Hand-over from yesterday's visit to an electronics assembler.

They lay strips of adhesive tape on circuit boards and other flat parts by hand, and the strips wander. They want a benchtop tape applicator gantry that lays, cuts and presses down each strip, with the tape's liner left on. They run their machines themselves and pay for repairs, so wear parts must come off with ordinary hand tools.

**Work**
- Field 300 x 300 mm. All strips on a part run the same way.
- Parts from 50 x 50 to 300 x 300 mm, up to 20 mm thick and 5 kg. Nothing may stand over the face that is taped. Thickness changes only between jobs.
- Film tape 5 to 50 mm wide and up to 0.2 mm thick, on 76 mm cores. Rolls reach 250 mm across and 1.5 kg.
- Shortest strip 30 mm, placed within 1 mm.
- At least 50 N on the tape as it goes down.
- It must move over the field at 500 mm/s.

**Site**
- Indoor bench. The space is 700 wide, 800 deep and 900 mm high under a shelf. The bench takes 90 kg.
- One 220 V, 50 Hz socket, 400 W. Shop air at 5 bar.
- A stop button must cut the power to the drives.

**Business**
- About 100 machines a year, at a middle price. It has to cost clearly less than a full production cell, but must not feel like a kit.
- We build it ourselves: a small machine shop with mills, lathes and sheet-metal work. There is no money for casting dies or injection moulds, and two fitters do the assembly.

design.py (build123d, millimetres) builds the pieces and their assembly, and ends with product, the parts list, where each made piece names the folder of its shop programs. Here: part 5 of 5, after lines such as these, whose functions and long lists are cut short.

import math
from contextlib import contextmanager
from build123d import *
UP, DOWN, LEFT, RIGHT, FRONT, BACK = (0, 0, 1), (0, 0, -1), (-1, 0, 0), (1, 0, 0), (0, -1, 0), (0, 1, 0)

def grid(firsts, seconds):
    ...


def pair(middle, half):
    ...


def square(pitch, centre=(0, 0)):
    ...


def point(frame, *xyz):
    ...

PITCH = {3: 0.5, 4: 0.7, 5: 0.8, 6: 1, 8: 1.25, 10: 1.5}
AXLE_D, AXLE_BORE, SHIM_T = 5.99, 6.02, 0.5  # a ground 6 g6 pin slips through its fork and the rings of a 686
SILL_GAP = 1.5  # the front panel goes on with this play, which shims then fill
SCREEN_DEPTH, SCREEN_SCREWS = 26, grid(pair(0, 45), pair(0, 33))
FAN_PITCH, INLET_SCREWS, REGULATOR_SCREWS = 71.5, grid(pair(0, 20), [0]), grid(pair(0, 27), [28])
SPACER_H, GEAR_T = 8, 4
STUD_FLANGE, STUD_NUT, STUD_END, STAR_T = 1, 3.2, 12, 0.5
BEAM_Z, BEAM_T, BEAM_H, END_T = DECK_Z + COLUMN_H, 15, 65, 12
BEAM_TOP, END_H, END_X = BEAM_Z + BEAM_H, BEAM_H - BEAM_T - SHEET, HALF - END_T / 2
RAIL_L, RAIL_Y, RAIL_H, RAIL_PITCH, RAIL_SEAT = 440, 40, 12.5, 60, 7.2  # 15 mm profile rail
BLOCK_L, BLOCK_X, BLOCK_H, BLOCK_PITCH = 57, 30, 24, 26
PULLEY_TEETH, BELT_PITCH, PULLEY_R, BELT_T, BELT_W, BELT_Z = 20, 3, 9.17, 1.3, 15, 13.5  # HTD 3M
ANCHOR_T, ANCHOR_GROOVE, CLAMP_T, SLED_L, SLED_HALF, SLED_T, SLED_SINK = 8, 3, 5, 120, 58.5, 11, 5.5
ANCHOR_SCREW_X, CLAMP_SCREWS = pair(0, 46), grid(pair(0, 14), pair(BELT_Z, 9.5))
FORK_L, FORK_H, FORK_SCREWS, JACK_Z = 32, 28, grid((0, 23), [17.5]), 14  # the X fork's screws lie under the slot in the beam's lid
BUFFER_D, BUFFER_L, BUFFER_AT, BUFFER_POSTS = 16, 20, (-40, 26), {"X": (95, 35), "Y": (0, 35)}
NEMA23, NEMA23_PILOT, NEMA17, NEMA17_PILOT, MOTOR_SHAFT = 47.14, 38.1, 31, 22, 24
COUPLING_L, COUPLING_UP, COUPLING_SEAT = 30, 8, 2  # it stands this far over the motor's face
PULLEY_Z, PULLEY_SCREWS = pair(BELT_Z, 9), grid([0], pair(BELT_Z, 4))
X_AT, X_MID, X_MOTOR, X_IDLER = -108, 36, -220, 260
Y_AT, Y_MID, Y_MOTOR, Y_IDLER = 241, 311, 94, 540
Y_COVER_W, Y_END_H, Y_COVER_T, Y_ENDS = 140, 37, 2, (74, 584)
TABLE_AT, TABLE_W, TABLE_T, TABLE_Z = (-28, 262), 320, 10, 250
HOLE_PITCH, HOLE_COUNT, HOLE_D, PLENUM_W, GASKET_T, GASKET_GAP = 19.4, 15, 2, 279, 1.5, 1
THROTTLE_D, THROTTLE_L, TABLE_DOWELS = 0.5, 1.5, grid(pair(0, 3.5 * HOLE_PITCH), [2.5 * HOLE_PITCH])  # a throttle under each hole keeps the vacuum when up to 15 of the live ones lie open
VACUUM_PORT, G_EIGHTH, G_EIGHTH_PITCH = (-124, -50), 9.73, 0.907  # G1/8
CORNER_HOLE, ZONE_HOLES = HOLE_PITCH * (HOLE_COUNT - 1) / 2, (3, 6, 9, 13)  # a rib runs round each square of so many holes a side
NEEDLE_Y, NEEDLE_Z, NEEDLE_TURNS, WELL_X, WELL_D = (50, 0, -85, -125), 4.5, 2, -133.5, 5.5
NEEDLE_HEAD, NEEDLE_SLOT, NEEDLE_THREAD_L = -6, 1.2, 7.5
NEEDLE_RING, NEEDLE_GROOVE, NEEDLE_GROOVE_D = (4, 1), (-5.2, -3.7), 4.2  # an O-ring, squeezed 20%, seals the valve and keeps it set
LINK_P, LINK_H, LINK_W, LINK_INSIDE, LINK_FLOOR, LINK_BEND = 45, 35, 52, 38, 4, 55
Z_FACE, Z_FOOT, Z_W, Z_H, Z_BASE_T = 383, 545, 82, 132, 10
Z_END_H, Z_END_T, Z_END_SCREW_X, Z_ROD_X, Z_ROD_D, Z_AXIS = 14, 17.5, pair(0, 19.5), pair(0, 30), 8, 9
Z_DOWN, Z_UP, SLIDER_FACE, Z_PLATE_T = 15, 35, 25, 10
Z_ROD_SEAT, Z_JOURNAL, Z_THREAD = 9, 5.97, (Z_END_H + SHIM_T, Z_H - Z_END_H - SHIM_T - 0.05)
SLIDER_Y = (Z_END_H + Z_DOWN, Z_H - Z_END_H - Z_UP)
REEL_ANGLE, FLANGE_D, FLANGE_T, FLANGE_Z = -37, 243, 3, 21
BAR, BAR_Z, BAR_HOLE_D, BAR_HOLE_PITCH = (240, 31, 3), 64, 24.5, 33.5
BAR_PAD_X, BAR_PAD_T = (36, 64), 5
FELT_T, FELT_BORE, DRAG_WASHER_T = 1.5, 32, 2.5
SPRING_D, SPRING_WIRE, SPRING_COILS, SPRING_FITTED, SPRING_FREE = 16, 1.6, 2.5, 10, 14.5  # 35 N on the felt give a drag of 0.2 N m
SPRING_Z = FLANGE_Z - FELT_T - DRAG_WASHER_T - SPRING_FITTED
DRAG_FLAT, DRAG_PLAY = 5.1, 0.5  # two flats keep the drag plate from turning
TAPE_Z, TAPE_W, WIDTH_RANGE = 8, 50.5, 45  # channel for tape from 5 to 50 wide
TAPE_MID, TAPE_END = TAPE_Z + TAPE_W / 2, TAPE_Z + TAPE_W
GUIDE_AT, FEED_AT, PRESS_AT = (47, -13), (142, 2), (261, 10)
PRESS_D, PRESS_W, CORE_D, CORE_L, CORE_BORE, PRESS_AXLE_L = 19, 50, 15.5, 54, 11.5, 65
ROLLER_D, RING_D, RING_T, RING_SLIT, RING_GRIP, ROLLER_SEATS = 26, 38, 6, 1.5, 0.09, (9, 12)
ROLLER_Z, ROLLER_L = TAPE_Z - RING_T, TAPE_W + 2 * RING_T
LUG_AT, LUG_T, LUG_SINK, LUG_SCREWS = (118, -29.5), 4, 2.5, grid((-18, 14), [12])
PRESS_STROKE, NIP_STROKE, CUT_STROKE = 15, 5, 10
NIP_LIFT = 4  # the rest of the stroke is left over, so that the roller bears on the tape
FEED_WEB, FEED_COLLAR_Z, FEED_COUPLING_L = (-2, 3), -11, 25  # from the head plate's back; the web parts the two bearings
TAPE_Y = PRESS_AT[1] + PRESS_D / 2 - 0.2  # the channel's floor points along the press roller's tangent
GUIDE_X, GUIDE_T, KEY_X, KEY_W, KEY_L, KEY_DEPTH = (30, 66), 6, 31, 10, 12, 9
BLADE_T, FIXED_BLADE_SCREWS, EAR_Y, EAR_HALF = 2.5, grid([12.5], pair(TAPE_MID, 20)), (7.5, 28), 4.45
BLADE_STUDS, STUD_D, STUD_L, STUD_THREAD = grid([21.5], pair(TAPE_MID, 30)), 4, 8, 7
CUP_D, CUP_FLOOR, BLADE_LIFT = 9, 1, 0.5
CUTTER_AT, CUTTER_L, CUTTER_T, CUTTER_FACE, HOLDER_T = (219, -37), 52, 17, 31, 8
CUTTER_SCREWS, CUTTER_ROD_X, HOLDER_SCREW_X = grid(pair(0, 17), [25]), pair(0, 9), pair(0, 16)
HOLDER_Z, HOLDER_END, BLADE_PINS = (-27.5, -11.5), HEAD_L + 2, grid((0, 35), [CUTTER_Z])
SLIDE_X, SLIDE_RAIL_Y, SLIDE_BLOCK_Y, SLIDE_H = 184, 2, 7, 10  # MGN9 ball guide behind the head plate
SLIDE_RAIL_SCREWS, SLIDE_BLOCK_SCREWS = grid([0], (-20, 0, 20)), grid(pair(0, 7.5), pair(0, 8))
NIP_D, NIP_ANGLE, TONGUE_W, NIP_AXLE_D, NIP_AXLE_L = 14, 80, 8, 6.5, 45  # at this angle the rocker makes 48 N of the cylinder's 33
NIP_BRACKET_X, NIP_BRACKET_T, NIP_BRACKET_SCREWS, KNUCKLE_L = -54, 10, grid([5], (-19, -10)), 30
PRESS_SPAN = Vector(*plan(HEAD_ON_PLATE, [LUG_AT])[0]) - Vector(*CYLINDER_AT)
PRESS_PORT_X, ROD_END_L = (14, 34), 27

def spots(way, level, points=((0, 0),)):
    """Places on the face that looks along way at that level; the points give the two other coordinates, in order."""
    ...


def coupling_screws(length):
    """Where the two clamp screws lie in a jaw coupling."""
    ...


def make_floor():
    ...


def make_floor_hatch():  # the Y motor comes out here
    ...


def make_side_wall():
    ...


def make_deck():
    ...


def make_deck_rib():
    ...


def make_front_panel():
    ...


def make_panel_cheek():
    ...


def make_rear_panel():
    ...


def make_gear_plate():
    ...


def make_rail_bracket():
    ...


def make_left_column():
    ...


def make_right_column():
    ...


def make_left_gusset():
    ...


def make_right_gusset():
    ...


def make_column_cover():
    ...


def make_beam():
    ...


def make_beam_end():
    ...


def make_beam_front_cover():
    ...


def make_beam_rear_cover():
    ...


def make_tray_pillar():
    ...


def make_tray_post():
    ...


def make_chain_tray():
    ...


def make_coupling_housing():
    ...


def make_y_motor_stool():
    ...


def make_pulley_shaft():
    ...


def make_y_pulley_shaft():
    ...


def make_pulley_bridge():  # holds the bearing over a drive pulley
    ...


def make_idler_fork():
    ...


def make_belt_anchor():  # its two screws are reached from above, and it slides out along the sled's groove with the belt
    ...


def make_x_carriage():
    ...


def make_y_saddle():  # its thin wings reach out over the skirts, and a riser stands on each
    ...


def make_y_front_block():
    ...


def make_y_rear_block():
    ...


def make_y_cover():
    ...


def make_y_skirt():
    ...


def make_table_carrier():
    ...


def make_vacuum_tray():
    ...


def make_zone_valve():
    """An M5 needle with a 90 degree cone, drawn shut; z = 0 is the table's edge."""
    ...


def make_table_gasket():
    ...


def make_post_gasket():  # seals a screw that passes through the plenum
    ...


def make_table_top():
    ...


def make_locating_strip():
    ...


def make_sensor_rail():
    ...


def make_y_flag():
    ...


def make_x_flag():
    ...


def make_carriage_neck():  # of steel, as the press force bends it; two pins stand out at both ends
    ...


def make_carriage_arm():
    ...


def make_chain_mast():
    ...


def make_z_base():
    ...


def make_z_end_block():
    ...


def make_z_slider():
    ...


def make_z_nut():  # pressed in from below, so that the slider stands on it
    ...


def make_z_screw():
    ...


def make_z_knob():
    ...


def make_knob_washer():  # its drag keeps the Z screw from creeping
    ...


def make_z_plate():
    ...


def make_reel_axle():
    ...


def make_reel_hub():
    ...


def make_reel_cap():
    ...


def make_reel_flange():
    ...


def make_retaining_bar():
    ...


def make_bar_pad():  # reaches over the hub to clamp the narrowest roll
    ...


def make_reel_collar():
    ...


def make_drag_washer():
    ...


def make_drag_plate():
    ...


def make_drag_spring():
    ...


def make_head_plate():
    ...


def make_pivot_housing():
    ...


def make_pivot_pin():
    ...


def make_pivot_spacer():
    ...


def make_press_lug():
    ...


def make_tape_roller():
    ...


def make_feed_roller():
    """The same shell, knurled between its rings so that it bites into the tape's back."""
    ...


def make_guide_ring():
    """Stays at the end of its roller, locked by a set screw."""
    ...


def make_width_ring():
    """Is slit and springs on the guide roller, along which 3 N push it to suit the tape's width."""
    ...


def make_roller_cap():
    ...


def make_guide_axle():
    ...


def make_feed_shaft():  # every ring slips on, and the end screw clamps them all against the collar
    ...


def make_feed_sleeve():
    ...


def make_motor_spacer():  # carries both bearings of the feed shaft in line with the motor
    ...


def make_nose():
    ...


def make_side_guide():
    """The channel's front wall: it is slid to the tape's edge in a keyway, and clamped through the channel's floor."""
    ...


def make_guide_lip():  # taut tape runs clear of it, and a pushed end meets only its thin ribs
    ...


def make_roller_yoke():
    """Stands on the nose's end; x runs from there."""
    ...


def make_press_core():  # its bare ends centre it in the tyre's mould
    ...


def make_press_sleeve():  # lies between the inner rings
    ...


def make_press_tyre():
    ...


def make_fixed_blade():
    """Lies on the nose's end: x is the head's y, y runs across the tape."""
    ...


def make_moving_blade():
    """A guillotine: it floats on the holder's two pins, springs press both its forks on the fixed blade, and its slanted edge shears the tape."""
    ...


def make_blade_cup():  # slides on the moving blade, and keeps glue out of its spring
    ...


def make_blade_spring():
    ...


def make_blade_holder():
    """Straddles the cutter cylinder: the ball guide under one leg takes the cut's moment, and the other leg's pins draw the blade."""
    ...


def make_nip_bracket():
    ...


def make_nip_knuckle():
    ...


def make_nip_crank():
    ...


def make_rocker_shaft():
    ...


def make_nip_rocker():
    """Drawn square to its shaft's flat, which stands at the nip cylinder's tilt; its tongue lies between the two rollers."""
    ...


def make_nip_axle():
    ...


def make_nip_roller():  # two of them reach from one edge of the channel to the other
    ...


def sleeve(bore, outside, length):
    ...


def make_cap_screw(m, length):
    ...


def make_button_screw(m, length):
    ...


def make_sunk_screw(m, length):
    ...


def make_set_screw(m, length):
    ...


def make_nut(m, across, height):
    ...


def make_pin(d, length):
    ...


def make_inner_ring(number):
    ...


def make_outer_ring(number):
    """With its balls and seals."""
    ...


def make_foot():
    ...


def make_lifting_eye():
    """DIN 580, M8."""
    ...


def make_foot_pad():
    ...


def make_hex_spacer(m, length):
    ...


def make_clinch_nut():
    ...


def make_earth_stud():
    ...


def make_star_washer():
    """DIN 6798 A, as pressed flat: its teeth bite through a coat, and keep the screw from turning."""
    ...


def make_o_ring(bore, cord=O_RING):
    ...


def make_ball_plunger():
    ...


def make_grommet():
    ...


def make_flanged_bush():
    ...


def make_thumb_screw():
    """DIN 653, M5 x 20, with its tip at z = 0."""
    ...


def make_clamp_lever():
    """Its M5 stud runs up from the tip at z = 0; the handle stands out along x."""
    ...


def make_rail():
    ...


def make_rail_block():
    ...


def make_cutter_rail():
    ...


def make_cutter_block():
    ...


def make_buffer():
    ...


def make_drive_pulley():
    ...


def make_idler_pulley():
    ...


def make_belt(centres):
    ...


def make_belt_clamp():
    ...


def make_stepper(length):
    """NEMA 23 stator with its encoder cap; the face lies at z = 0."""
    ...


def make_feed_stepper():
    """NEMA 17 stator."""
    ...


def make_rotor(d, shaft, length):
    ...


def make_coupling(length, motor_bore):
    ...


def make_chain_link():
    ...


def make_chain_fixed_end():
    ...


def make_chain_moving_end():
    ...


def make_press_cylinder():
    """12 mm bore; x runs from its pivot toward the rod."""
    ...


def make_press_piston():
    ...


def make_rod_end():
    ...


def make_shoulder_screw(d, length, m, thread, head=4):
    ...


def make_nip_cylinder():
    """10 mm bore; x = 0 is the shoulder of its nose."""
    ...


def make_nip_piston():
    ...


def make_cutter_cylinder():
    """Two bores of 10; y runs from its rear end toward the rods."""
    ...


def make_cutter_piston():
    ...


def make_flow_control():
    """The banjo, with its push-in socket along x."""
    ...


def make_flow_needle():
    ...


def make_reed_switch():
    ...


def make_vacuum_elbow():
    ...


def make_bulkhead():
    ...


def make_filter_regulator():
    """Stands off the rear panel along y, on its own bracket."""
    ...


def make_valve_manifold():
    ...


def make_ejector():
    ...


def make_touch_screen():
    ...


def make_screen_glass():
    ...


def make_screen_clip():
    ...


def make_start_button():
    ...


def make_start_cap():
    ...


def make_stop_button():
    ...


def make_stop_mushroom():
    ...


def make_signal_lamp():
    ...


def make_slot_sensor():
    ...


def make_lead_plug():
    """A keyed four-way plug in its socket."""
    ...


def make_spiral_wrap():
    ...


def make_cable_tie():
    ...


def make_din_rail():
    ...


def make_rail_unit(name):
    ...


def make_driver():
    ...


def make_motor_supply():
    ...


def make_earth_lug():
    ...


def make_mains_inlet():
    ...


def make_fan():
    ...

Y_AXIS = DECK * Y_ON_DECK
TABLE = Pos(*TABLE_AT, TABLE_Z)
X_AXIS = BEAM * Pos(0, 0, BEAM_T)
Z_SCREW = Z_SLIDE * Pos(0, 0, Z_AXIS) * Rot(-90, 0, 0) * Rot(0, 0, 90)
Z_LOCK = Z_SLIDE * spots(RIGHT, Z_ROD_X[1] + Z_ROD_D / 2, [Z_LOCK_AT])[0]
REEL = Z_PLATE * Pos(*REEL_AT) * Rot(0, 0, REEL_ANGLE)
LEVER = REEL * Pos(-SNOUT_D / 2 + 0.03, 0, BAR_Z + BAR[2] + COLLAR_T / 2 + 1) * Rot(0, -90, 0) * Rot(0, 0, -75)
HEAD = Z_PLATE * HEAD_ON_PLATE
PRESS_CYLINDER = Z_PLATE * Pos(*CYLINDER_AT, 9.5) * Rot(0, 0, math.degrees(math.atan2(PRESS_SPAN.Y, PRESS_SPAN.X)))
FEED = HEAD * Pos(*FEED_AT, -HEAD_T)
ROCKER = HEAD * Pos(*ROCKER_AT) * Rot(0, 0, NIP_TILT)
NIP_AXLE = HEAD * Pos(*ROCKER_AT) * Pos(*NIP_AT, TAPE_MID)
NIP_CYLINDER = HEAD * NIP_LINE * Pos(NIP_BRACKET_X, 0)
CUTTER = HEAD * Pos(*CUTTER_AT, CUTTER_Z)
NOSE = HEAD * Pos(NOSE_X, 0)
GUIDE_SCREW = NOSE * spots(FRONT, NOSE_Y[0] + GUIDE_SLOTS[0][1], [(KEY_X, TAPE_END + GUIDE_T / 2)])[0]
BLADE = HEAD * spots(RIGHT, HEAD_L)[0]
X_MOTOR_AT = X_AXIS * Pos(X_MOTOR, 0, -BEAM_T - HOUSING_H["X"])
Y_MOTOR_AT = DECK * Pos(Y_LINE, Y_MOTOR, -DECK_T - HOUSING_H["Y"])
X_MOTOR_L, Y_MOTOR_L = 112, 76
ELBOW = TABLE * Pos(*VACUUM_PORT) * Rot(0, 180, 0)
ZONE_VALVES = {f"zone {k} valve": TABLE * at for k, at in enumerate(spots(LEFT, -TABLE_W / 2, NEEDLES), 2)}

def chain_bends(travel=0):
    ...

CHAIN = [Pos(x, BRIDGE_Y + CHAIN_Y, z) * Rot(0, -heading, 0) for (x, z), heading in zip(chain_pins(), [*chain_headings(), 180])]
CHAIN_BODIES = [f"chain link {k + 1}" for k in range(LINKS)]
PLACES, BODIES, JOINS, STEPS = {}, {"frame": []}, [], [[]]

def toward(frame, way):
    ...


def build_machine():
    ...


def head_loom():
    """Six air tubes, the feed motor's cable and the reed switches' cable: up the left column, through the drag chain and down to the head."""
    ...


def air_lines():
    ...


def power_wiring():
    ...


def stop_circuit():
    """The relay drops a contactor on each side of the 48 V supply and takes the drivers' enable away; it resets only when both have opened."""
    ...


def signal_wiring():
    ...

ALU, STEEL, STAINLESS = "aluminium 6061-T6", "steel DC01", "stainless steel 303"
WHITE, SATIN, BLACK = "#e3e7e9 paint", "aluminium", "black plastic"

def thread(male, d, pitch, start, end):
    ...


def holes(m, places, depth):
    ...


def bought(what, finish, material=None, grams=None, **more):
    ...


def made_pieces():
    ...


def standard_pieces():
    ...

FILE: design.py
def bought_pieces():
    x_motor, y_motor = (f"closed-loop stepper motor NEMA 23, {rating}, 48 V, with 1000-line encoder" for rating in ("3 N m, 4 A", "2 N m, 3 A"))
    feed_motor, clutch = "stepper motor NEMA 17, 0.45 N m, 1.5 A", "one-way clutch ball bearing CSK8, 8 x 22 x 9"
    press, nip = f"air cylinder 12 x {PRESS_STROKE}, pivot mount, 6 bar", f"pen air cylinder 10 x {NIP_STROKE}, 6 bar"
    cutter, flow = f"twin-rod air cylinder 10 x {CUT_STROKE}, 6 bar", "elbow flow control M5 for 4 mm tube"
    screen, foot = "touch screen 4.3 inch, 24 V 5 W", "levelling foot M10 x 40, 38 mm"
    start, stop = "push button 22 mm, green, 1 NO, 24 V", "emergency stop button 22 mm, twist release, 2 NC, 24 V"
    guide = "miniature linear ball guide MGN9H x 50, light preload"
    spacers = [(4, SPACER_H), *[(5, length) for posts in BUFFER_POSTS.values() for length in posts if length]]
    return {
        "Foot": bought(foot, "chrome", "mild steel S235", 105, threads=[thread(True, 10, PITCH[10], (0, 0, 30), (0, 0, 64))]),
        "Foot pad": bought(foot, "black rubber", "rubber", 7),
        "Lifting eye": bought("lifting eye bolt DIN 580 M8", "zinc steel", "mild steel S235", 60, threads=[thread(True, 8, PITCH[8], (0, 0, 0), (0, 0, -13))]),
        **{f"Hex spacer M{m}x{length}": bought(f"hex spacer M{m} x {length}, male and female", "zinc steel", "free-cutting steel 11SMnPb30",
                                               threads=[thread(True, m, PITCH[m], (0, 0, 0), (0, 0, -m - 2)), *holes(m, spots(UP, length), 1.5 * m)]) for m, length in spacers},
        "Clinch nut": bought("CLINCH M3", "zinc steel"),
        "Earth stud": bought("weld stud M4 x 12, ISO 13918", "copper", "mild steel S235", threads=[thread(True, 4, PITCH[4], (0, 0, STUD_FLANGE), (0, 0, STUD_END))]),
        **{f"O-ring {size}": bought(f"ORING {size}", "black rubber", "rubber NBR") for size in ("4x1", "16x1.5", "19x1.5")},
        "Ball plunger": bought("spring plunger with ball, M4 x 9", "stainless steel", STAINLESS, threads=[thread(True, 4, PITCH[4], (0, 0, 0.1), (0, 0, -8.9))]),
        "Grommet": bought("cable grommet for a 22 mm hole", "black rubber", "rubber", 2),
        "Clamp lever": bought("adjustable clamp lever M5 x 20", "black paint", "zinc", 30, threads=[thread(True, 5, PITCH[5], (0, 0, 20), (0, 0, 0))]),
        "Drag nut": bought("self-locking thin lock nut M12 x 1", "zinc steel", "steel C45", threads=[thread(False, 12, 1, (0, 0, 0), (0, 0, 6))]),
        "Shim ring": bought("shim ring 6 x 8 x 0.5", "stainless steel", "stainless steel 304"),
        "Pivot shim": bought("shim ring 15 x 21 x 2", "stainless steel", "stainless steel 304"),
        "Spacer sleeve": bought("bearing spacer 8 x 12 x 5", "stainless steel", "stainless steel 304"),
        "Idler spacer": bought("bearing spacer 6 x 8 x 8", "stainless steel", "stainless steel 304"),
        "Feed shim": bought("shim ring 8 x 12 x 2", "stainless steel", "stainless steel 304"),
        "Sill shim": bought("shim washer 4.3 x 12 x 1.5", "stainless steel", "stainless steel 304"),
        "Star washer": bought("serrated lock washer DIN 6798 A 4.3", "zinc steel", "spring steel"),
        **{f"Axle pin 6x{length}": bought(f"hardened and ground pin 6 g6 x {length}", "steel", "hardened shaft steel") for length in (FORK_H, PRESS_AXLE_L)},
        "Lock screw": bought("knurled thumb screw DIN 653 M5 x 20", "brass", "brass C360", threads=[thread(True, 5, PITCH[5], (0, 0, 20), (0, 0, 0))]),
        "Screw bush": bought("bronze flanged bush 6 x 8 x 12", "bronze", "sintered bronze"),
        "Shoulder screw 4x8": bought("shoulder screw 4 x 8, M3", "blackened steel", "alloy steel 42CrMo4", threads=[thread(True, 3, PITCH[3], (0, 0, 0), (0, 0, -STUD_THREAD))]),
        "Slide bush": bought("bronze plain bush 8 x 10 x 15", "bronze", "sintered bronze"),
        "Rocker bush": bought("bronze plain bush 8 x 12 x 20", "bronze", "sintered bronze"),
        "Z rod": bought("hardened and ground guide shaft 8 h6 x 122", "chrome", "hardened shaft steel"),
        "Shoulder screw 5x8": bought("shoulder screw 5 x 8, M4", "blackened steel", "alloy steel 42CrMo4", threads=[thread(True, 4, PITCH[4], (0, 0, 0), (0, 0, -8))]),
        "Shoulder screw 6x12": bought("shoulder screw 6 x 12, M5", "blackened steel", "alloy steel 42CrMo4", threads=[thread(True, 5, PITCH[5], (0, 0, 0), (0, 0, -9.5))]),
        "Outer ring CSK8": bought(clutch, "steel", "bearing steel 100Cr6", 11),
        "Inner ring CSK8": bought(clutch, "steel", "bearing steel 100Cr6", 4),
        # motion
        "Rail": bought(f"profile rail EGR15 x {RAIL_L}, hardened and ground", "steel", "bearing steel 100Cr6", 550),
        "Rail block": bought("linear guide ball block EGH15CA", "steel", "bearing steel 100Cr6", 150, threads=holes(4, spots(UP, BLOCK_H, square(BLOCK_PITCH)), 6)),
        "Cutter rail": bought(guide, "steel", "bearing steel 100Cr6", 19),
        "Cutter block": bought(guide, "steel", "bearing steel 100Cr6", 26, threads=holes(3, spots(UP, SLIDE_H, SLIDE_BLOCK_SCREWS), 3)),
        "Buffer": bought("polyurethane buffer 16 x 20 on an M5 stud", "black rubber", "TPU", 8, threads=[thread(True, 5, PITCH[5], (0, 0, 0), (0, 0, -6))]),
        "Drive pulley": bought("timing pulley HTD 3M, 20 teeth, 8 bore, without hub", "blackened steel", "steel C45", 27, threads=holes(4, spots(RIGHT, 8, PULLEY_SCREWS), 4)),
        "Idler pulley": bought("timing idler HTD 3M, 20 teeth", SATIN, ALU, 9),
        "X belt": bought("open-ended timing belt HTD 3M, 15 wide, polyurethane with steel cords, cut to 1020", "black rubber", "TPU", 40),
        "Y belt": bought("open-ended timing belt HTD 3M, 15 wide, polyurethane with steel cords, cut to 951", "black rubber", "TPU", 37),
        "Belt clamp": bought("toothed belt clamp plate 3M x 15", SATIN, ALU, 12, threads=holes(3, spots(BACK, 0, CLAMP_SCREWS), CLAMP_T)),
        "X motor stator": bought(x_motor, "black paint", "mild steel S235", 1350),
        "X motor rotor": bought(x_motor, "steel", "steel C45", 400),
        "Y motor stator": bought(y_motor, "black paint", "mild steel S235", 950),
        "Y motor rotor": bought(y_motor, "steel", "steel C45", 270),
        "Feed motor stator": bought(feed_motor, "black paint", "mild steel S235", 225, threads=holes(3, spots(UP, 0, square(NEMA17)), 5)),
        "Feed motor rotor": bought(feed_motor, "steel", "steel C45", 55),
        "Coupling": bought("clamping jaw coupling 20 x 30, bores 8 and 8", SATIN, ALU, 19, threads=holes(3, spots(RIGHT, -0.5, coupling_screws(COUPLING_L)), 7)),
        "Feed coupling": bought("clamping jaw coupling 20 x 25, bores 8 and 5", SATIN, ALU, 17, threads=holes(3, spots(RIGHT, -0.5, coupling_screws(FEED_COUPLING_L)), 7)),
        "Chain link": bought("drag chain link 25 x 38, R55", BLACK, "PA6-GF30", 30),
        "Chain fixed end": bought("drag chain end bracket 25 x 38 with pins", BLACK, "PA6-GF30", 24),
        "Chain moving end": bought("drag chain end bracket 25 x 38 with holes", BLACK, "PA6-GF30", 24),
        # air
        "Press cylinder": bought(press, SATIN, ALU, 50, threads=holes(5, spots(FRONT, -10.5, grid(PRESS_PORT_X, [0])), 4)),
        "Press piston": bought(press, "chrome", "stainless steel 304", 12, threads=[thread(True, 5, PITCH[5], (PRESS_SPAN.length - ROD_END_L - 4, 0, 0), (PRESS_SPAN.length - ROD_END_L + 8, 0, 0))]),
        "Rod end": bought("rod end bearing M5 female, 5 bore", "zinc steel", "steel C45", 16, threads=holes(5, spots(LEFT, -ROD_END_L), 12)),
        "Nip cylinder": bought(nip, "stainless steel", "stainless steel 304", 20, threads=[thread(True, 8, 1, (0, 0, 0), (8, 0, 0)), *holes(5, spots(BACK, 6, grid((-49, -7), [0])), 3.6)]),
        "Nip piston": bought(nip, "chrome", "stainless steel 304", 6, threads=[thread(True, 4, PITCH[4], (-NIP_BRACKET_X - KNUCKLE_L - 5, 0, 0), (-NIP_BRACKET_X - KNUCKLE_L + 8, 0, 0))]),
        "Cutter cylinder": bought(cutter, SATIN, ALU, 95, threads=holes(5, spots(FRONT, 0, grid(CUTTER_ROD_X, [0])), 4)),
        "Cutter piston": bought(cutter, "chrome", "stainless steel 304", 35, threads=holes(3, spots(BACK, CUTTER_FACE - CUTTER_AT[1], grid(HOLDER_SCREW_X, [0])), 5)),
        "Flow control": bought(flow, BLACK, "PBT-GF30", 3),
        "Flow needle": bought(flow, "nickel", "brass C360", 5, threads=[thread(True, 5, PITCH[5], (0, 0, 0), (0, 0, -3.2))]),
        "Reed switch": bought("cylinder reed switch 24 V with clamp screw", "grey plastic", "PBT-GF30"),
        "Vacuum elbow": bought("push-in elbow G1/8 for 6 mm tube", BLACK, "PBT-GF30", 12, threads=[thread(True, G_EIGHTH, G_EIGHTH_PITCH, (0, 0, 0), (0, 0, -6))]),
        "Bulkhead union": bought("push-in bulkhead union M14 x 1 for 6 mm tube", "nickel", "brass C360", 22, threads=[thread(True, 14, 1, (0, 0, 0), (0, 0, -16))]),
        "Bulkhead nut": bought("lock nut M14 x 1", "nickel", "brass C360", 4, threads=[thread(False, 14, 1, (0, 0, 0), (0, 0, 4))]),
        "Filter regulator": bought("air filter regulator G1/4 with gauge and bracket", "light grey paint", "aluminium A380", 320),
        "Valve manifold": bought("manifold of three 5/2 and one 3/2 solenoid valves, 24 V 2.5 W each", SATIN, ALU, 720),
        "Vacuum ejector": bought("vacuum ejector, 1.3 nozzle, 50 l/min, with silencer and vacuum switch 24 V", BLACK, "PBT-GF30", 85),
        # electrics
        "Touch screen": bought(screen, "#9a9ea0 plastic", "PC-ABS V0", 270, threads=holes(3, spots(DOWN, -SCREEN_DEPTH, SCREEN_SCREWS), 7)),
        "Screen glass": bought(screen, "#555a60 plastic", "PC", 30),
        "Screen clip": bought("panel mounting bracket 12 x 26", "zinc steel", "mild steel S235", 4),
        "Start button": bought(start, "chrome", "zinc", 55, threads=[thread(True, 22, 1, (0, 0, 0), (0, 0, -20))]),
        "Start cap": bought(start, "#0c7a4b plastic", "PC", 2),
        "Stop button": bought(stop, "chrome", "zinc", 70, threads=[thread(True, 22, 1, (0, 0, 0), (0, 0, -20))]),
        "Stop mushroom": bought(stop, "#9c1f27 plastic", "PC", 12),
        "Button nut": bought("ring nut M22 x 1", BLACK, "PA6", 3, threads=[thread(False, 22, 1, (0, 0, 0), (0, 0, 8))]),
        "Signal lamp": bought("three-colour LED signal lamp with buzzer, 24 V 3 W", "white plastic", "PC", 190),
        "Slot sensor": bought("slotted optical sensor, 5 mm gap, 24 V", BLACK, "PBT-GF30", 4),
        "Lead plug": bought("pluggable terminal connector 3.81, 4 ways, 8 A", "#2c8a52 plastic", "PA6 V0", 6),
        "Spiral wrap": bought("spiral cable wrap 14 mm", BLACK, "LDPE", flexible=True),
        "Cable tie": bought("cable tie 3.6 x 100", "white plastic", "PA6", flexible=True),
        "DIN rail": bought("DIN rail 35 x 7.5 x 475", "zinc steel", STEEL, 160),
        "PLC": bought("PLC, 16 inputs, 16 transistor outputs, 3 pulse axes, 24 V 12 W", "light grey plastic", "PC-ABS V0", 650),
        "Safety relay": bought("two-channel safety relay 24 V with feedback loop", "yellow plastic", "PA6 V0", 200),
        "Contactor": bought("contactor 9 A 230 V with mirror contact, coil 24 V", "dark grey plastic", "PA6 V0", 225),
        "Drive contactor": bought("contactor 20 A 48 V DC with mirror contact, coil 24 V", "dark grey plastic", "PA6 V0", 225),
        "Terminal block": bought("row of 14 rail terminals 2.5 mm2", "grey plastic", "PA6 V0", 120),
        "Control supply": bought("power supply 220 V to 24 V 60 W", "dark grey plastic", "PC V0", 190),
        "Breaker": bought("circuit breaker, two poles, C6 230 V", "white plastic", "PA6 V0", 210),
        "Motor supply": bought("power supply 220 V to 48 V 350 W", SATIN, "aluminium 5052-H32", 760),
        "Axis driver": bought("closed-loop stepper driver 48 V 6 A", "black paint", ALU, 280),
        "Feed driver": bought("stepper driver 48 V, 1 to 4.2 A", "black paint", ALU, 230),
        "Earth lug": bought("earth ring terminal M4", "tin", "copper", 1),
        "Mains inlet": bought("mains inlet IEC C14 with switch, 4 A fuse and filter, 230 V", BLACK, "PA6 V0", 95),
        "Fan": bought("fan 80 x 25, 24 V 2 W", BLACK, "PBT-GF30", 80, threads=holes(4, spots(DOWN, 0, square(FAN_PITCH)), 10)),
    }


# ---------------------------------------------------------------- motion

BELT_LEAD = PULLEY_TEETH * BELT_PITCH  # mm a turn


def travel_between(axis, ends, at):
    """From buffer to buffer: a little over the 300 of the field."""
    return tuple(end + way * (END_T / 2 + post + BUFFER_L + SLED_L / 2) - at for end, way, post in zip(ends, (1, -1), BUFFER_POSTS[axis]))


X_RANGE, Y_RANGE = travel_between("X", pair(0, END_X), X_AT), travel_between("Y", Y_ENDS, Y_AT)


def joint(name, kind, on, frame, way=UP, span=None, moves=None, **more):
    return {"name": name, "type": kind, "on": on, "moves": moves or name, "at": list(frame.position), "axis": toward(frame, way), **({"range": list(span)} if span else {}), **more}

def joints():
    chain = zip(CHAIN_BODIES, ["frame", *CHAIN_BODIES], CHAIN, chain_bends())
    return [
        joint("y", "slide", "frame", Y_AXIS * Pos(Y_AT, 0, RAIL_H), RIGHT, Y_RANGE, "table"),
        joint("y motor", "hinge", "frame", Y_MOTOR_AT),
        joint("y idler", "hinge", "frame", Y_AXIS * Pos(Y_IDLER, 0, BELT_Z)),
        *[joint(name, "screw", "table", at, UP, (0, 360 * NEEDLE_THREAD_L / PITCH[5]), pitch=PITCH[5], comes_out=True, holds_by=[f"O-ring 4x1-{k}", "Vacuum tray-1"])
          for k, (name, at) in enumerate(ZONE_VALVES.items(), 1)],  # two turns open a valve; it screws right out for a new O-ring
        joint("x", "slide", "frame", X_AXIS * Pos(X_AT, 0, RAIL_H), RIGHT, X_RANGE, "carriage"),
        joint("x motor", "hinge", "frame", X_MOTOR_AT),
        joint("x idler", "hinge", "frame", X_AXIS * Pos(X_IDLER, 0, BELT_Z)),
        joint("z knob", "hinge", "carriage", Z_SCREW, DOWN, holds_by=["Knob washer-1", "Z knob-1"]),
        joint("z", "slide", "carriage", Z_SCREW * Pos(0, 0, sum(SLIDER_Y) / 2), UP, (-Z_DOWN, Z_UP), "z slide", after={"z lock": 90}, holds_by=["Lock screw-1", "Z rod-2"]),
        joint("z lock", "screw", "z slide", Z_LOCK, UP, (0, 180), pitch=PITCH[5]),
        joint("head swing", "hinge", "z slide", HEAD, UP, (0, 8.7), "head"),
        joint("press cylinder", "hinge", "z slide", PRESS_CYLINDER, UP, (0, 6.2)),
        joint("press", "slide", "press cylinder", PRESS_CYLINDER * Pos(30, 0), RIGHT, (0, PRESS_STROKE)),
        joint("feed", "hinge", "head", FEED),
        joint("feed roller", "hinge", "feed", HEAD * Pos(*FEED_AT, TAPE_MID)),  # a one-way clutch: the shaft drives it forward and the tape may overrun
        joint("guide roller", "hinge", "head", HEAD * Pos(*GUIDE_AT, TAPE_MID)),
        joint("press roller", "hinge", "head", HEAD * Pos(*PRESS_AT, TAPE_MID)),
        joint("nip", "slide", "head", NIP_CYLINDER, RIGHT, (-NIP_LIFT, 0)),
        joint("nip rocker", "hinge", "head", ROCKER, UP, (-19, 0)),
        joint("nip roller", "hinge", "nip rocker", NIP_AXLE * Pos(0, 0, -NIP_AXLE_L / 4)),
        joint("front nip roller", "hinge", "nip rocker", NIP_AXLE * Pos(0, 0, NIP_AXLE_L / 4)),
        joint("width ring", "slide", "guide roller", HEAD * Pos(*GUIDE_AT, TAPE_END + RING_T / 2), UP, (-TAPE_W, 0), holds_by=["Width ring-1", "Tape roller-1"]),
        joint("side guide", "slide", "head", NOSE * Pos(KEY_X, TAPE_Y - KEY_DEPTH / 2, TAPE_END), UP, (-WIDTH_RANGE, 0), after={"guide screw": 90}, holds_by=["Cap screw M3x14-1", "Nose-1"]),
        joint("guide screw", "screw", "side guide", GUIDE_SCREW, UP, (0, 180), pitch=PITCH[3]),
        joint("cutter", "slide", "head", CUTTER * Pos(0, 30), FRONT, (0, CUT_STROKE)),
        joint("blade", "slide", "cutter", BLADE * Pos(*BLADE_PINS[0], BLADE_T), UP, (0, BLADE_LIFT)),
        joint("blade cups", "slide", "head", BLADE * Pos(*BLADE_STUDS[0], 2 * BLADE_T), UP, (0, BLADE_LIFT)),
        joint("reel", "hinge", "z slide", REEL * Pos(0, 0, FLANGE_Z), holds_by=["Drag washer-1", "Reel hub-1"]),
        joint("drag", "slide", "z slide", REEL * Pos(0, 0, FLANGE_Z - FELT_T - 1), DOWN, (0, DRAG_PLAY)),
        joint("retainer", "slide", "reel", REEL * Pos(0, 0, BAR_Z), UP, (FLANGE_Z + FLANGE_T + BAR_PAD_T + 4.7 - BAR_Z, 60), comes_out=True, after={"clamp lever": 90}, holds_by=["Clamp lever-1", "Reel hub-1"]),
        joint("clamp lever", "screw", "retainer", LEVER, UP, (0, 120), pitch=PITCH[5]),  # one swing of a handle that lifts and ratchets back
        *[joint(body, "hinge", before, at, FRONT, (-bend, LINK_BEND - bend), limp=True) for body, before, at, bend in chain],
    ]


def run_x(start, end, speed, taping):
    count = round(abs(end - start) / 10)
    steps = []
    for k in range(1, count + 1):
        x = start + (end - start) * k / count
        bends = {body: now - drawn for body, now, drawn in zip(CHAIN_BODIES, chain_bends(x), chain_bends())}
        rolls = {name: -math.degrees(2 * x / d) for name, d in (("press roller", PRESS_D), ("feed roller", ROLLER_D), ("guide roller", ROLLER_D), ("reel", -160))}
        steps.append({"move": {"x": x, **bends, **(rolls if taping else {})}, "seconds": abs(end - start) / count / speed, "steady": True})
    return steps


def show():
    """One strip: set the height, feed the tape's end, press it down, lay, cut, roll the tail down, lift, and go to the next line."""
    return [
        {"move": {"z lock": 90}, "seconds": 0.15},
        {"move": {"y": 170, "z": -4}, "seconds": 0.9},
        {"move": {"z lock": 0}, "seconds": 0.15},
        {"move": {"feed": -135}, "seconds": 0.4},
        {"move": {"press": 11.4}, "seconds": 0.4},  # the roller lands with stroke to spare, so the air presses it on
        {"move": {"nip": -NIP_LIFT}, "seconds": 0.2},
        *run_x(0, 225, 150, True),
        {"move": {"nip": 0}, "seconds": 0.15},
        {"move": {"cutter": CUT_STROKE}, "seconds": 0.2},
        {"move": {"cutter": 0}, "seconds": 0.2},
        *run_x(225, 250, 150, True),
        {"move": {"press": 0}, "seconds": 0.4},
        {"move": {"y": -70}, "seconds": 0.9},
        *run_x(250, 0, 300, False),
    ]


def vacuum_flows():
    """From the last hole of each zone to the hose."""
    # the table sucks: its 0.8 bar lie below the room's pressure
    valves = [{}, *[{"open": {name: 360 * NEEDLE_TURNS}, "shut": {name: 0}} for name in ZONE_VALVES]]
    last = [HOLE_PITCH * (count - 1) - CORNER_HOLE for count in (*ZONE_HOLES, HOLE_COUNT)]
    return [{"of": "air", "bar": 0.8, "in": list(point(TABLE, x, -x, 2 * TABLE_T - 2)), "out": list(point(ELBOW, 0, 18, 16)), "bore": THROTTLE_D, **valve} for x, valve in zip(last, valves)]


def copies(name, piece):
    return [at * piece for at in PLACES[name]]


if __name__ == "__main__":
    build_machine()
    assembly = Compound(children=[
        *copies("Floor", make_floor()),  # Floor
        *copies("Floor hatch", make_floor_hatch()),  # Floor hatch
        *copies("Foot", make_foot()),  # Foot
        *copies("Foot pad", make_foot_pad()),  # Foot pad
        *copies("Thin nut M10", make_nut(10, 16, 5)),  # Thin nut M10
        *copies("Side wall", make_side_wall()),  # Side wall
        *copies("Earth lug", make_earth_lug()),  # Earth lug
        *copies("Star washer", make_star_washer()),  # Star washer
        *copies("Gear plate", make_gear_plate()),  # Gear plate
        *copies("Rail bracket", make_rail_bracket()),  # Rail bracket
        *copies("DIN rail", make_din_rail()),  # DIN rail
        *copies("Axis driver", make_driver()),  # Axis driver
        *copies("Feed driver", make_driver()),  # Feed driver
        *copies("Motor supply", make_motor_supply()),  # Motor supply
        *copies("Valve manifold", make_valve_manifold()),  # Valve manifold
        *copies("Vacuum ejector", make_ejector()),  # Vacuum ejector
        *copies("PLC", make_rail_unit("PLC")),  # PLC
        *copies("Safety relay", make_rail_unit("Safety relay")),  # Safety relay
        *copies("Contactor", make_rail_unit("Contactor")),  # Contactor
        *copies("Drive contactor", make_rail_unit("Drive contactor")),  # Drive contactor
        *copies("Terminal block", make_rail_unit("Terminal block")),  # Terminal block
        *copies("Control supply", make_rail_unit("Control supply")),  # Control supply
        *copies("Breaker", make_rail_unit("Breaker")),  # Breaker
        *copies("Deck", make_deck()),  # Deck
        *copies("Deck rib", make_deck_rib()),  # Deck rib
        *copies("Lifting eye", make_lifting_eye()),  # Lifting eye
        *copies("Y motor stator", make_stepper(Y_MOTOR_L)),  # Y motor stator
        *copies("Y motor rotor", make_rotor(8, MOTOR_SHAFT, Y_MOTOR_L)),  # Y motor rotor
        *copies("Drive pulley", make_drive_pulley()),  # Drive pulley
        *copies("Y pulley shaft", make_y_pulley_shaft()),  # Y pulley shaft
        *copies("Y motor stool", make_y_motor_stool()),  # Y motor stool
        *copies("Pulley bridge", make_pulley_bridge()),  # Pulley bridge
        *copies("Idler fork", make_idler_fork()),  # Idler fork
        *copies("Idler pulley", make_idler_pulley()),  # Idler pulley
        *copies("Idler spacer", sleeve(6.1, 8, 8)),  # Idler spacer
        *copies("Shim ring", sleeve(6.1, 8, SHIM_T)),  # Shim ring
        *copies("Y belt", make_belt(Y_IDLER - Y_MOTOR)),  # Y belt
        *copies("Belt clamp", make_belt_clamp()),  # Belt clamp
        *copies("Belt anchor", make_belt_anchor()),  # Belt anchor
        *copies("Rail", make_rail()),  # Rail
        *copies("Rail block", make_rail_block()),  # Rail block
        *copies("Y saddle", make_y_saddle()),  # Y saddle
        *copies("Y skirt", make_y_skirt()),  # Y skirt
        *copies("Sensor rail", make_sensor_rail()),  # Sensor rail
        *copies("Slot sensor", make_slot_sensor()),  # Slot sensor
        *copies("Y front block", make_y_front_block()),  # Y front block
        *copies("Buffer", make_buffer()),  # Buffer
        *copies("Y rear block", make_y_rear_block()),  # Y rear block
        *copies("Left column", make_left_column()),  # Left column
        *copies("Left gusset", make_left_gusset()),  # Left gusset
        *copies("Right column", make_right_column()),  # Right column
        *copies("Right gusset", make_right_gusset()),  # Right gusset
        *copies("Front panel", make_front_panel()),  # Front panel
        *copies("Panel cheek", make_panel_cheek()),  # Panel cheek
        *copies("Sill shim", sleeve(4.3, 12, SILL_GAP)),  # Sill shim
        *copies("Earth stud", make_earth_stud()),  # Earth stud
        *copies("Nut M4", make_nut(4, 7, 3.2)),  # Nut M4
        *copies("Touch screen", make_touch_screen()),  # Touch screen
        *copies("Screen glass", make_screen_glass()),  # Screen glass
        *copies("Screen clip", make_screen_clip()),  # Screen clip
        *copies("Start button", make_start_button()),  # Start button
        *copies("Start cap", make_start_cap()),  # Start cap
        *copies("Button nut", sleeve(22, 29, 8)),  # Button nut
        *copies("Stop button", make_stop_button()),  # Stop button
        *copies("Stop mushroom", make_stop_mushroom()),  # Stop mushroom
        *copies("Rear panel", make_rear_panel()),  # Rear panel
        *copies("Fan", make_fan()),  # Fan
        *copies("Clinch nut", make_clinch_nut()),  # Clinch nut
        *copies("Mains inlet", make_mains_inlet()),  # Mains inlet
        *copies("Filter regulator", make_filter_regulator()),  # Filter regulator
        *copies("Bulkhead union", make_bulkhead()),  # Bulkhead union
        *copies("Bulkhead nut", make_nut(14, 17, 4)),  # Bulkhead nut
        *copies("Y cover", make_y_cover()),  # Y cover
        *copies("Y flag", make_y_flag()),  # Y flag
        *copies("Table carrier", make_table_carrier()),  # Table carrier
        *copies("Vacuum tray", make_vacuum_tray()),  # Vacuum tray
        *copies("Vacuum elbow", make_vacuum_elbow()),  # Vacuum elbow
        *copies("Zone valve", make_zone_valve()),  # Zone valve
        *copies("O-ring 4x1", make_o_ring(*NEEDLE_RING)),  # O-ring 4x1
        *copies("Table gasket", make_table_gasket()),  # Table gasket
        *copies("Post gasket", make_post_gasket()),  # Post gasket
        *copies("Table top", make_table_top()),  # Table top
        *copies("Locating strip", make_locating_strip()),  # Locating strip
        *copies("Beam", make_beam()),  # Beam
        *copies("Tray pillar", make_tray_pillar()),  # Tray pillar
        *copies("Coupling housing", make_coupling_housing()),  # Coupling housing
        *copies("Pulley shaft", make_pulley_shaft()),  # Pulley shaft
        *copies("Coupling", make_coupling(COUPLING_L, 8)),  # Coupling
        *copies("X motor stator", make_stepper(X_MOTOR_L)),  # X motor stator
        *copies("X motor rotor", make_rotor(8, MOTOR_SHAFT, X_MOTOR_L)),  # X motor rotor
        *copies("X belt", make_belt(X_IDLER - X_MOTOR)),  # X belt
        *copies("X carriage", make_x_carriage()),  # X carriage
        *copies("Beam end", make_beam_end()),  # Beam end
        *copies("Beam front cover", make_beam_front_cover()),  # Beam front cover
        *copies("Beam rear cover", make_beam_rear_cover()),  # Beam rear cover
        *copies("Grommet", make_grommet()),  # Grommet
        *copies("Signal lamp", make_signal_lamp()),  # Signal lamp
        *copies("Carriage neck", make_carriage_neck()),  # Carriage neck
        *copies("Carriage arm", make_carriage_arm()),  # Carriage arm
        *copies("X flag", make_x_flag()),  # X flag
        *copies("Tray post", make_tray_post()),  # Tray post
        *copies("Chain tray", make_chain_tray()),  # Chain tray
        *copies("Chain fixed end", make_chain_fixed_end()),  # Chain fixed end
        *copies("Chain link", make_chain_link()),  # Chain link
        *copies("Chain mast", make_chain_mast()),  # Chain mast
        *copies("Chain moving end", make_chain_moving_end()),  # Chain moving end
        *copies("Z base", make_z_base()),  # Z base
        *copies("Z end block", make_z_end_block()),  # Z end block
        *copies("Z rod", make_pin(Z_ROD_D, Z_H - 2 * (Z_END_H - Z_ROD_SEAT))),  # Z rod
        *copies("Z slider", make_z_slider()),  # Z slider
        *copies("Slide bush", sleeve(Z_ROD_D + 0.04, Z_ROD_D + 2.03, 15)),  # Slide bush
        *copies("Z screw", make_z_screw()),  # Z screw
        *copies("Z nut", make_z_nut()),  # Z nut
        *copies("Screw bush", make_flanged_bush()),  # Screw bush
        *copies("Lock screw", make_thumb_screw()),  # Lock screw
        *copies("Knob washer", make_knob_washer()),  # Knob washer
        *copies("Z knob", make_z_knob()),  # Z knob
        *copies("Z plate", make_z_plate()),  # Z plate
        *copies("Reel axle", make_reel_axle()),  # Reel axle
        *copies("Head plate", make_head_plate()),  # Head plate
        *copies("Pivot housing", make_pivot_housing()),  # Pivot housing
        *copies("Pivot shim", sleeve(15.1, 21, 2)),  # Pivot shim
        *copies("Press lug", make_press_lug()),  # Press lug
        *copies("Guide axle", make_guide_axle()),  # Guide axle
        *copies("Tape roller", make_tape_roller()),  # Tape roller
        *copies("Guide ring", make_guide_ring()),  # Guide ring
        *copies("Width ring", make_width_ring()),  # Width ring
        *copies("Roller cap", make_roller_cap()),  # Roller cap
        *copies("O-ring 19x1.5", make_o_ring(19)),  # O-ring 19x1.5
        *copies("Feed motor stator", make_feed_stepper()),  # Feed motor stator
        *copies("Feed motor rotor", make_rotor(5, MOTOR_SHAFT, 40)),  # Feed motor rotor
        *copies("Feed shaft", make_feed_shaft()),  # Feed shaft
        *copies("Feed coupling", make_coupling(FEED_COUPLING_L, 5)),  # Feed coupling
        *copies("Feed shim", sleeve(8.1, 12, ROLLER_Z)),  # Feed shim
        *copies("Feed roller", make_feed_roller()),  # Feed roller
        *copies("Feed sleeve", make_feed_sleeve()),  # Feed sleeve
        *copies("Motor spacer", make_motor_spacer()),  # Motor spacer
        *copies("Spacer sleeve", sleeve(8.1, 12, 5)),  # Spacer sleeve
        *copies("Nose", make_nose()),  # Nose
        *copies("Side guide", make_side_guide()),  # Side guide
        *copies("Guide lip", make_guide_lip()),  # Guide lip
        *copies("Fixed blade", make_fixed_blade()),  # Fixed blade
        *copies("Cutter cylinder", make_cutter_cylinder()),  # Cutter cylinder
        *copies("Cutter piston", make_cutter_piston()),  # Cutter piston
        *copies("Cutter rail", make_cutter_rail()),  # Cutter rail
        *copies("Cutter block", make_cutter_block()),  # Cutter block
        *copies("Reed switch", make_reed_switch()),  # Reed switch
        *copies("Flow needle", make_flow_needle()),  # Flow needle
        *copies("Flow control", make_flow_control()),  # Flow control
        *copies("Blade holder", make_blade_holder()),  # Blade holder
        *copies("Moving blade", make_moving_blade()),  # Moving blade
        *copies("Blade cup", make_blade_cup()),  # Blade cup
        *copies("Blade spring", make_blade_spring()),  # Blade spring
        *copies("Roller yoke", make_roller_yoke()),  # Roller yoke
        *copies("Press core", make_press_core()),  # Press core
        *copies("Press sleeve", make_press_sleeve()),  # Press sleeve
        *copies("Press tyre", make_press_tyre()),  # Press tyre
        *copies("Rocker bush", sleeve(8.02, 12.03, 20)),  # Rocker bush
        *copies("Nip rocker", make_nip_rocker()),  # Nip rocker
        *copies("Nip axle", make_nip_axle()),  # Nip axle
        *copies("Washer M3", sleeve(3.2, 7, 0.5)),  # Washer M3
        *copies("Nip roller", make_nip_roller()),  # Nip roller
        *copies("Rocker shaft", make_rocker_shaft()),  # Rocker shaft
        *copies("Nip crank", make_nip_crank()),  # Nip crank
        *copies("Nut M5", make_nut(5, 8, 4.7)),  # Nut M5
        *copies("Nip bracket", make_nip_bracket()),  # Nip bracket
        *copies("Nip cylinder", make_nip_cylinder()),  # Nip cylinder
        *copies("Nip piston", make_nip_piston()),  # Nip piston
        *copies("Nip knuckle", make_nip_knuckle()),  # Nip knuckle
        *copies("Press cylinder", make_press_cylinder()),  # Press cylinder
        *copies("Press piston", make_press_piston()),  # Press piston
        *copies("Thin nut M5", make_nut(5, 8, 2.5)),  # Thin nut M5
        *copies("Rod end", make_rod_end()),  # Rod end
        *copies("Pivot spacer", make_pivot_spacer()),  # Pivot spacer
        *copies("Pivot pin", make_pivot_pin()),  # Pivot pin
        *copies("Drag nut", make_nut(12, 18, 6)),  # Drag nut
        *copies("Drag spring", make_drag_spring()),  # Drag spring
        *copies("Drag plate", make_drag_plate()),  # Drag plate
        *copies("Drag washer", make_drag_washer()),  # Drag washer
        *copies("Reel hub", make_reel_hub()),  # Reel hub
        *copies("Ball plunger", make_ball_plunger()),  # Ball plunger
        *copies("Reel flange", make_reel_flange()),  # Reel flange
        *copies("Washer M6", sleeve(6.4, 12, 1.6)),  # Washer M6
        *copies("Reel cap", make_reel_cap()),  # Reel cap
        *copies("O-ring 16x1.5", make_o_ring(16)),  # O-ring 16x1.5
        *copies("Reel collar", make_reel_collar()),  # Reel collar
        *copies("Clamp lever", make_clamp_lever()),  # Clamp lever
        *copies("Retaining bar", make_retaining_bar()),  # Retaining bar
        *copies("Bar pad", make_bar_pad()),  # Bar pad
        *copies("Lead plug", make_lead_plug()),  # Lead plug
        *copies("Spiral wrap", make_spiral_wrap()),  # Spiral wrap
        *copies("Cable tie", make_cable_tie()),  # Cable tie
        *copies("Column cover", make_column_cover()),  # Column cover
        *copies("Button screw M3x6", make_button_screw(3, 6)),  # Button screw M3x6
        *copies("Button screw M3x8", make_button_screw(3, 8)),  # Button screw M3x8
        *copies("Button screw M3x14", make_button_screw(3, 14)),  # Button screw M3x14
        *copies("Button screw M4x6", make_button_screw(4, 6)),  # Button screw M4x6
        *copies("Button screw M4x8", make_button_screw(4, 8)),  # Button screw M4x8
        *copies("Button screw M4x10", make_button_screw(4, 10)),  # Button screw M4x10
        *copies("Button screw M5x8", make_button_screw(5, 8)),  # Button screw M5x8
        *copies("Button screw M5x12", make_button_screw(5, 12)),  # Button screw M5x12
        *copies("Button screw M6x10", make_button_screw(6, 10)),  # Button screw M6x10
        *copies("Cap screw M3x8", make_cap_screw(3, 8)),  # Cap screw M3x8
        *copies("Cap screw M3x10", make_cap_screw(3, 10)),  # Cap screw M3x10
        *copies("Cap screw M3x12", make_cap_screw(3, 12)),  # Cap screw M3x12
        *copies("Cap screw M3x14", make_cap_screw(3, 14)),  # Cap screw M3x14
        *copies("Cap screw M3x20", make_cap_screw(3, 20)),  # Cap screw M3x20
        *copies("Cap screw M3x25", make_cap_screw(3, 25)),  # Cap screw M3x25
        *copies("Cap screw M3x30", make_cap_screw(3, 30)),  # Cap screw M3x30
        *copies("Cap screw M4x8", make_cap_screw(4, 8)),  # Cap screw M4x8
        *copies("Cap screw M4x10", make_cap_screw(4, 10)),  # Cap screw M4x10
        *copies("Cap screw M4x12", make_cap_screw(4, 12)),  # Cap screw M4x12
        *copies("Cap screw M4x14", make_cap_screw(4, 14)),  # Cap screw M4x14
        *copies("Cap screw M4x16", make_cap_screw(4, 16)),  # Cap screw M4x16
        *copies("Cap screw M4x20", make_cap_screw(4, 20)),  # Cap screw M4x20
        *copies("Cap screw M4x35", make_cap_screw(4, 35)),  # Cap screw M4x35
        *copies("Cap screw M5x12", make_cap_screw(5, 12)),  # Cap screw M5x12
        *copies("Cap screw M5x14", make_cap_screw(5, 14)),  # Cap screw M5x14
        *copies("Cap screw M5x16", make_cap_screw(5, 16)),  # Cap screw M5x16
        *copies("Cap screw M5x20", make_cap_screw(5, 20)),  # Cap screw M5x20
        *copies("Cap screw M6x12", make_cap_screw(6, 12)),  # Cap screw M6x12
        *copies("Cap screw M6x16", make_cap_screw(6, 16)),  # Cap screw M6x16
        *copies("Cap screw M6x20", make_cap_screw(6, 20)),  # Cap screw M6x20
        *copies("Cap screw M6x35", make_cap_screw(6, 35)),  # Cap screw M6x35
        *copies("Hex spacer M4x8", make_hex_spacer(4, 8)),  # Hex spacer M4x8
        *copies("Hex spacer M5x35", make_hex_spacer(5, 35)),  # Hex spacer M5x35
        *copies("Hex spacer M5x95", make_hex_spacer(5, 95)),  # Hex spacer M5x95
        *copies("Inner ring 608", make_inner_ring("608")),  # Inner ring 608
        *copies("Inner ring 626", make_inner_ring("626")),  # Inner ring 626
        *copies("Inner ring 686", make_inner_ring("686")),  # Inner ring 686
        *copies("Inner ring 698", make_inner_ring("698")),  # Inner ring 698
        *copies("Inner ring 6002", make_inner_ring("6002")),  # Inner ring 6002
        *copies("Inner ring 6202", make_inner_ring("6202")),  # Inner ring 6202
        *copies("Inner ring 6800", make_inner_ring("6800")),  # Inner ring 6800
        *copies("Inner ring CSK8", make_inner_ring("CSK8")),  # Inner ring CSK8
        *copies("Outer ring 608", make_outer_ring("608")),  # Outer ring 608
        *copies("Outer ring 626", make_outer_ring("626")),  # Outer ring 626
        *copies("Outer ring 686", make_outer_ring("686")),  # Outer ring 686
        *copies("Outer ring 698", make_outer_ring("698")),  # Outer ring 698
        *copies("Outer ring 6002", make_outer_ring("6002")),  # Outer ring 6002
        *copies("Outer ring 6202", make_outer_ring("6202")),  # Outer ring 6202
        *copies("Outer ring 6800", make_outer_ring("6800")),  # Outer ring 6800
        *copies("Outer ring CSK8", make_outer_ring("CSK8")),  # Outer ring CSK8
        *copies("Axle pin 6x28", make_pin(AXLE_D, FORK_H)),  # Axle pin 6x28
        *copies("Axle pin 6x65", make_pin(AXLE_D, PRESS_AXLE_L)),  # Axle pin 6x65
        *copies("Pin 4x10", make_pin(4, 10)),  # Pin 4x10
        *copies("Pin 4x12", make_pin(4, 12)),  # Pin 4x12
        *copies("Pin 4x16", make_pin(4, 16)),  # Pin 4x16
        *copies("Pin 4x30", make_pin(4, 30)),  # Pin 4x30
        *copies("Pin 6x20", make_pin(6, 20)),  # Pin 6x20
        *copies("Set screw M3x4", make_set_screw(3, 4)),  # Set screw M3x4
        *copies("Set screw M3x6", make_set_screw(3, 6)),  # Set screw M3x6
        *copies("Set screw M4x4", make_set_screw(4, 4)),  # Set screw M4x4
        *copies("Set screw M4x10", make_set_screw(4, 10)),  # Set screw M4x10
        *copies("Set screw M5x12", make_set_screw(5, 12)),  # Set screw M5x12

        *copies("Set screw M5x25", make_set_screw(5, 25)),  # Set screw M5x25
        *copies("Set screw M8x8", make_set_screw(8, 8)),  # Set screw M8x8
        *copies("Shoulder screw 4x8", make_shoulder_screw(STUD_D, STUD_L, 3, STUD_THREAD, head=3)),  # Shoulder screw 4x8
        *copies("Shoulder screw 5x8", make_shoulder_screw(5, 8, 4, 8)),  # Shoulder screw 5x8
        *copies("Shoulder screw 6x12", make_shoulder_screw(6, 12, 5, 9.5)),  # Shoulder screw 6x12
        *copies("Sunk screw M3x6", make_sunk_screw(3, 6)),  # Sunk screw M3x6
        *copies("Sunk screw M3x8", make_sunk_screw(3, 8)),  # Sunk screw M3x8
        *copies("Sunk screw M4x16", make_sunk_screw(4, 16)),  # Sunk screw M4x16
    ])

    product = {
        "name": "Benchtop tape applicator gantry",
        "yearly": 100,
        "pieces": {**made_pieces(), **standard_pieces(), **bought_pieces()},
        "bodies": BODIES,
        "joins": JOINS,
        "joints": joints(),
        "stops": [
            *[{"joint": "y", "at": at, "between": ["Y saddle-1", f"Buffer-{k}"]} for k, at in enumerate(Y_RANGE, 1)],
            *[{"joint": "x", "at": at, "between": ["X carriage-1", f"Buffer-{k}"]} for k, at in enumerate(X_RANGE, 3)],
            *[{"joint": name, "at": 0, "between": [f"Zone valve-{k}", "Vacuum tray-1"]} for k, name in enumerate(ZONE_VALVES, 1)],
            {"joint": "z", "at": -Z_DOWN, "between": ["Z slider-1", "Z end block-1"]},
            {"joint": "z", "at": Z_UP, "between": ["Z slider-1", "Z end block-2"]},
            {"joint": "drag", "at": 0, "between": ["Drag washer-1", "Reel hub-1"]},
            {"joint": "drag", "at": DRAG_PLAY, "between": ["Drag plate-1", "Reel axle-1"]},
            {"joint": "width ring", "at": -TAPE_W, "between": ["Width ring-1", "Guide ring-1"]},
            {"joint": "width ring", "at": 0, "between": ["Width ring-1", "Roller cap-1"]},
            {"joint": "side guide", "at": -WIDTH_RANGE, "between": ["Cap screw M3x14-1", "Nose-1"]},
            {"joint": "side guide", "at": 0, "between": ["Side guide-1", "Nose-1"]},
            *[{"joint": name, "at": 0, "between": ["Moving blade-1", other]} for name, other in (("blade", "Fixed blade-1"), ("blade cups", "Blade cup-1"))],
            *[{"joint": name, "at": BLADE_LIFT, "between": ["Blade cup-1", other]} for name, other in (("blade", "Moving blade-1"), ("blade cups", "Shoulder screw 4x8-1"))],
        ],
        "loops": [
            {"between": ["press", "head"], "at": list(point(HEAD, *LUG_AT, -6.5)), "axis": FRONT},
            {"between": [CHAIN_BODIES[-1], "carriage"], "at": list(CHAIN[-1].position), "axis": BACK},
        ],
        "followers": [
            {"joint": "nip rocker", "between": ["Nip crank-1", "Pin 4x16-3"], "pushed": True},
            {"joint": "blade cups", "between": ["Blade cup-1", "Moving blade-1"], "toward": -1},
        ],
        "springs": [
            {"copy": "Drag spring-1", "from": ["z slide", list(point(REEL, 0, 0, SPRING_Z))], "to": ["drag", list(point(REEL, 0, 0, SPRING_Z + SPRING_FITTED))]},
            *[{"copy": f"Blade spring-{k}", "from": ["blade cups", list(point(BLADE, *at, 2 * BLADE_T + CUP_FLOOR))], "to": ["head", list(point(BLADE, *at, BLADE_T + STUD_L))]}
              for k, at in enumerate(BLADE_STUDS, 1)],
        ],
        "couples": [
            {"follows": "y motor", "drive": "y", "ratio": -360 / BELT_LEAD, "between": ["Drive pulley-1", "Belt clamp-1"], "belt": "Y belt-1"},
            {"follows": "y idler", "drive": "y motor", "between": ["Idler pulley-1", "Drive pulley-1"], "belt": "Y belt-1"},
            {"follows": "x motor", "drive": "x", "ratio": -360 / BELT_LEAD, "between": ["Drive pulley-2", "Belt clamp-2"], "belt": "X belt-1"},
            {"follows": "x idler", "drive": "x motor", "between": ["Idler pulley-2", "Drive pulley-2"], "belt": "X belt-1"},
            {"follows": "z knob", "drive": "z", "ratio": 360 / PITCH[8], "between": ["Z screw-1", "Z nut-1"]},
        ],
        "drives": [
            {"joint": "y", "by": ["Y motor stator-1", "Y motor rotor-1"], "rated": 125, "peak": 200, "speed": 500},
            {"joint": "x", "by": ["X motor stator-1", "X motor rotor-1"], "rated": 180, "peak": 300, "speed": 500},
            {"joint": "press", "by": ["Press cylinder-1", "Press piston-1"], "rated": 47, "peak": 56, "speed": 150},
            {"joint": "feed", "by": ["Feed motor stator-1", "Feed motor rotor-1"], "rated": 0.3, "peak": 0.45, "speed": 880},
            {"joint": "nip", "by": ["Nip cylinder-1", "Nip piston-1"], "rated": 33, "peak": 39, "speed": 100},
            {"joint": "cutter", "by": ["Cutter cylinder-1", "Cutter piston-1"], "rated": 50, "peak": 60, "speed": 200},
        ],
        "tools": [
            {"on": "Press tyre-1", "at": list(point(HEAD, *PRESS_AT, TAPE_MID)), "payload_kg": 0},
            {"on": "Table top-1", "at": list(point(TABLE, 0, 0, 2 * TABLE_T)), "payload_kg": 5},
            {"on": "Reel hub-1", "at": list(point(REEL, 0, 0, 45)), "payload_kg": 1.5},
        ],
        "carries": [{"on": ["Table top-1"], "newtons": 50}, {"on": ["Reel hub-1"], "newtons": 15}, {"on": ["Press tyre-1"], "newtons": 60, "way": UP}],
        # 220 V, 2 A: inlet with switch and 4 A fuse > breaker > 24 V supply, and > contactor > 48 V supply.
        # Earth: inlet > gear plate > 48 V supply, floor, deck, front and rear panel, each wire on a locked screw or stud of its own.
        # 48 V, 7.3 A: drive contactor > terminal row > X driver (4 A a phase), Y driver (3 A) and feed driver (1.5 A), each by a 5 mm pair.
        # 24 V, 2.5 A: fan 2 W, and terminal row > PLC 12 W, screen 5 W, safety relay and contactors 9 W; four valves 10 W and the lamp 3 W on PLC outputs.
        # X and Y motors: 6 mm motor cable and 5 mm encoder cable from their drivers; the PLC gives the three drivers their pulses.
        # Feed motor: 4 mm cable through the drag chain to plug 1. Reed switches (press, cutter out and in): plug 2 and a 4 mm cable to the PLC.
        # Home sensors, vacuum switch and start button: PLC inputs. Stop button: two channels to the safety relay, which drops both contactors,
        # the drivers' enable and the supply of the valves, so that the air lifts the head and opens the cutter.
        # Air, 5 bar: filter regulator > manifold > press, nip and cutter cylinders, and the ejector that sucks the table; no strip starts without vacuum.
        # Only the zones that the part covers are opened; the vacuum switch holds the cycle back if more than about 15 live holes lie bare.
        # No axis needs a brake.
        "cables": head_loom() + air_lines() + power_wiring() + stop_circuit() + signal_wiring(),
        "order": STEPS[0],
        "show": show(),
        "spec": {
            "grams": 70500, "volts": 220, "watts": 400,
            "flows": vacuum_flows(),
        },
    }
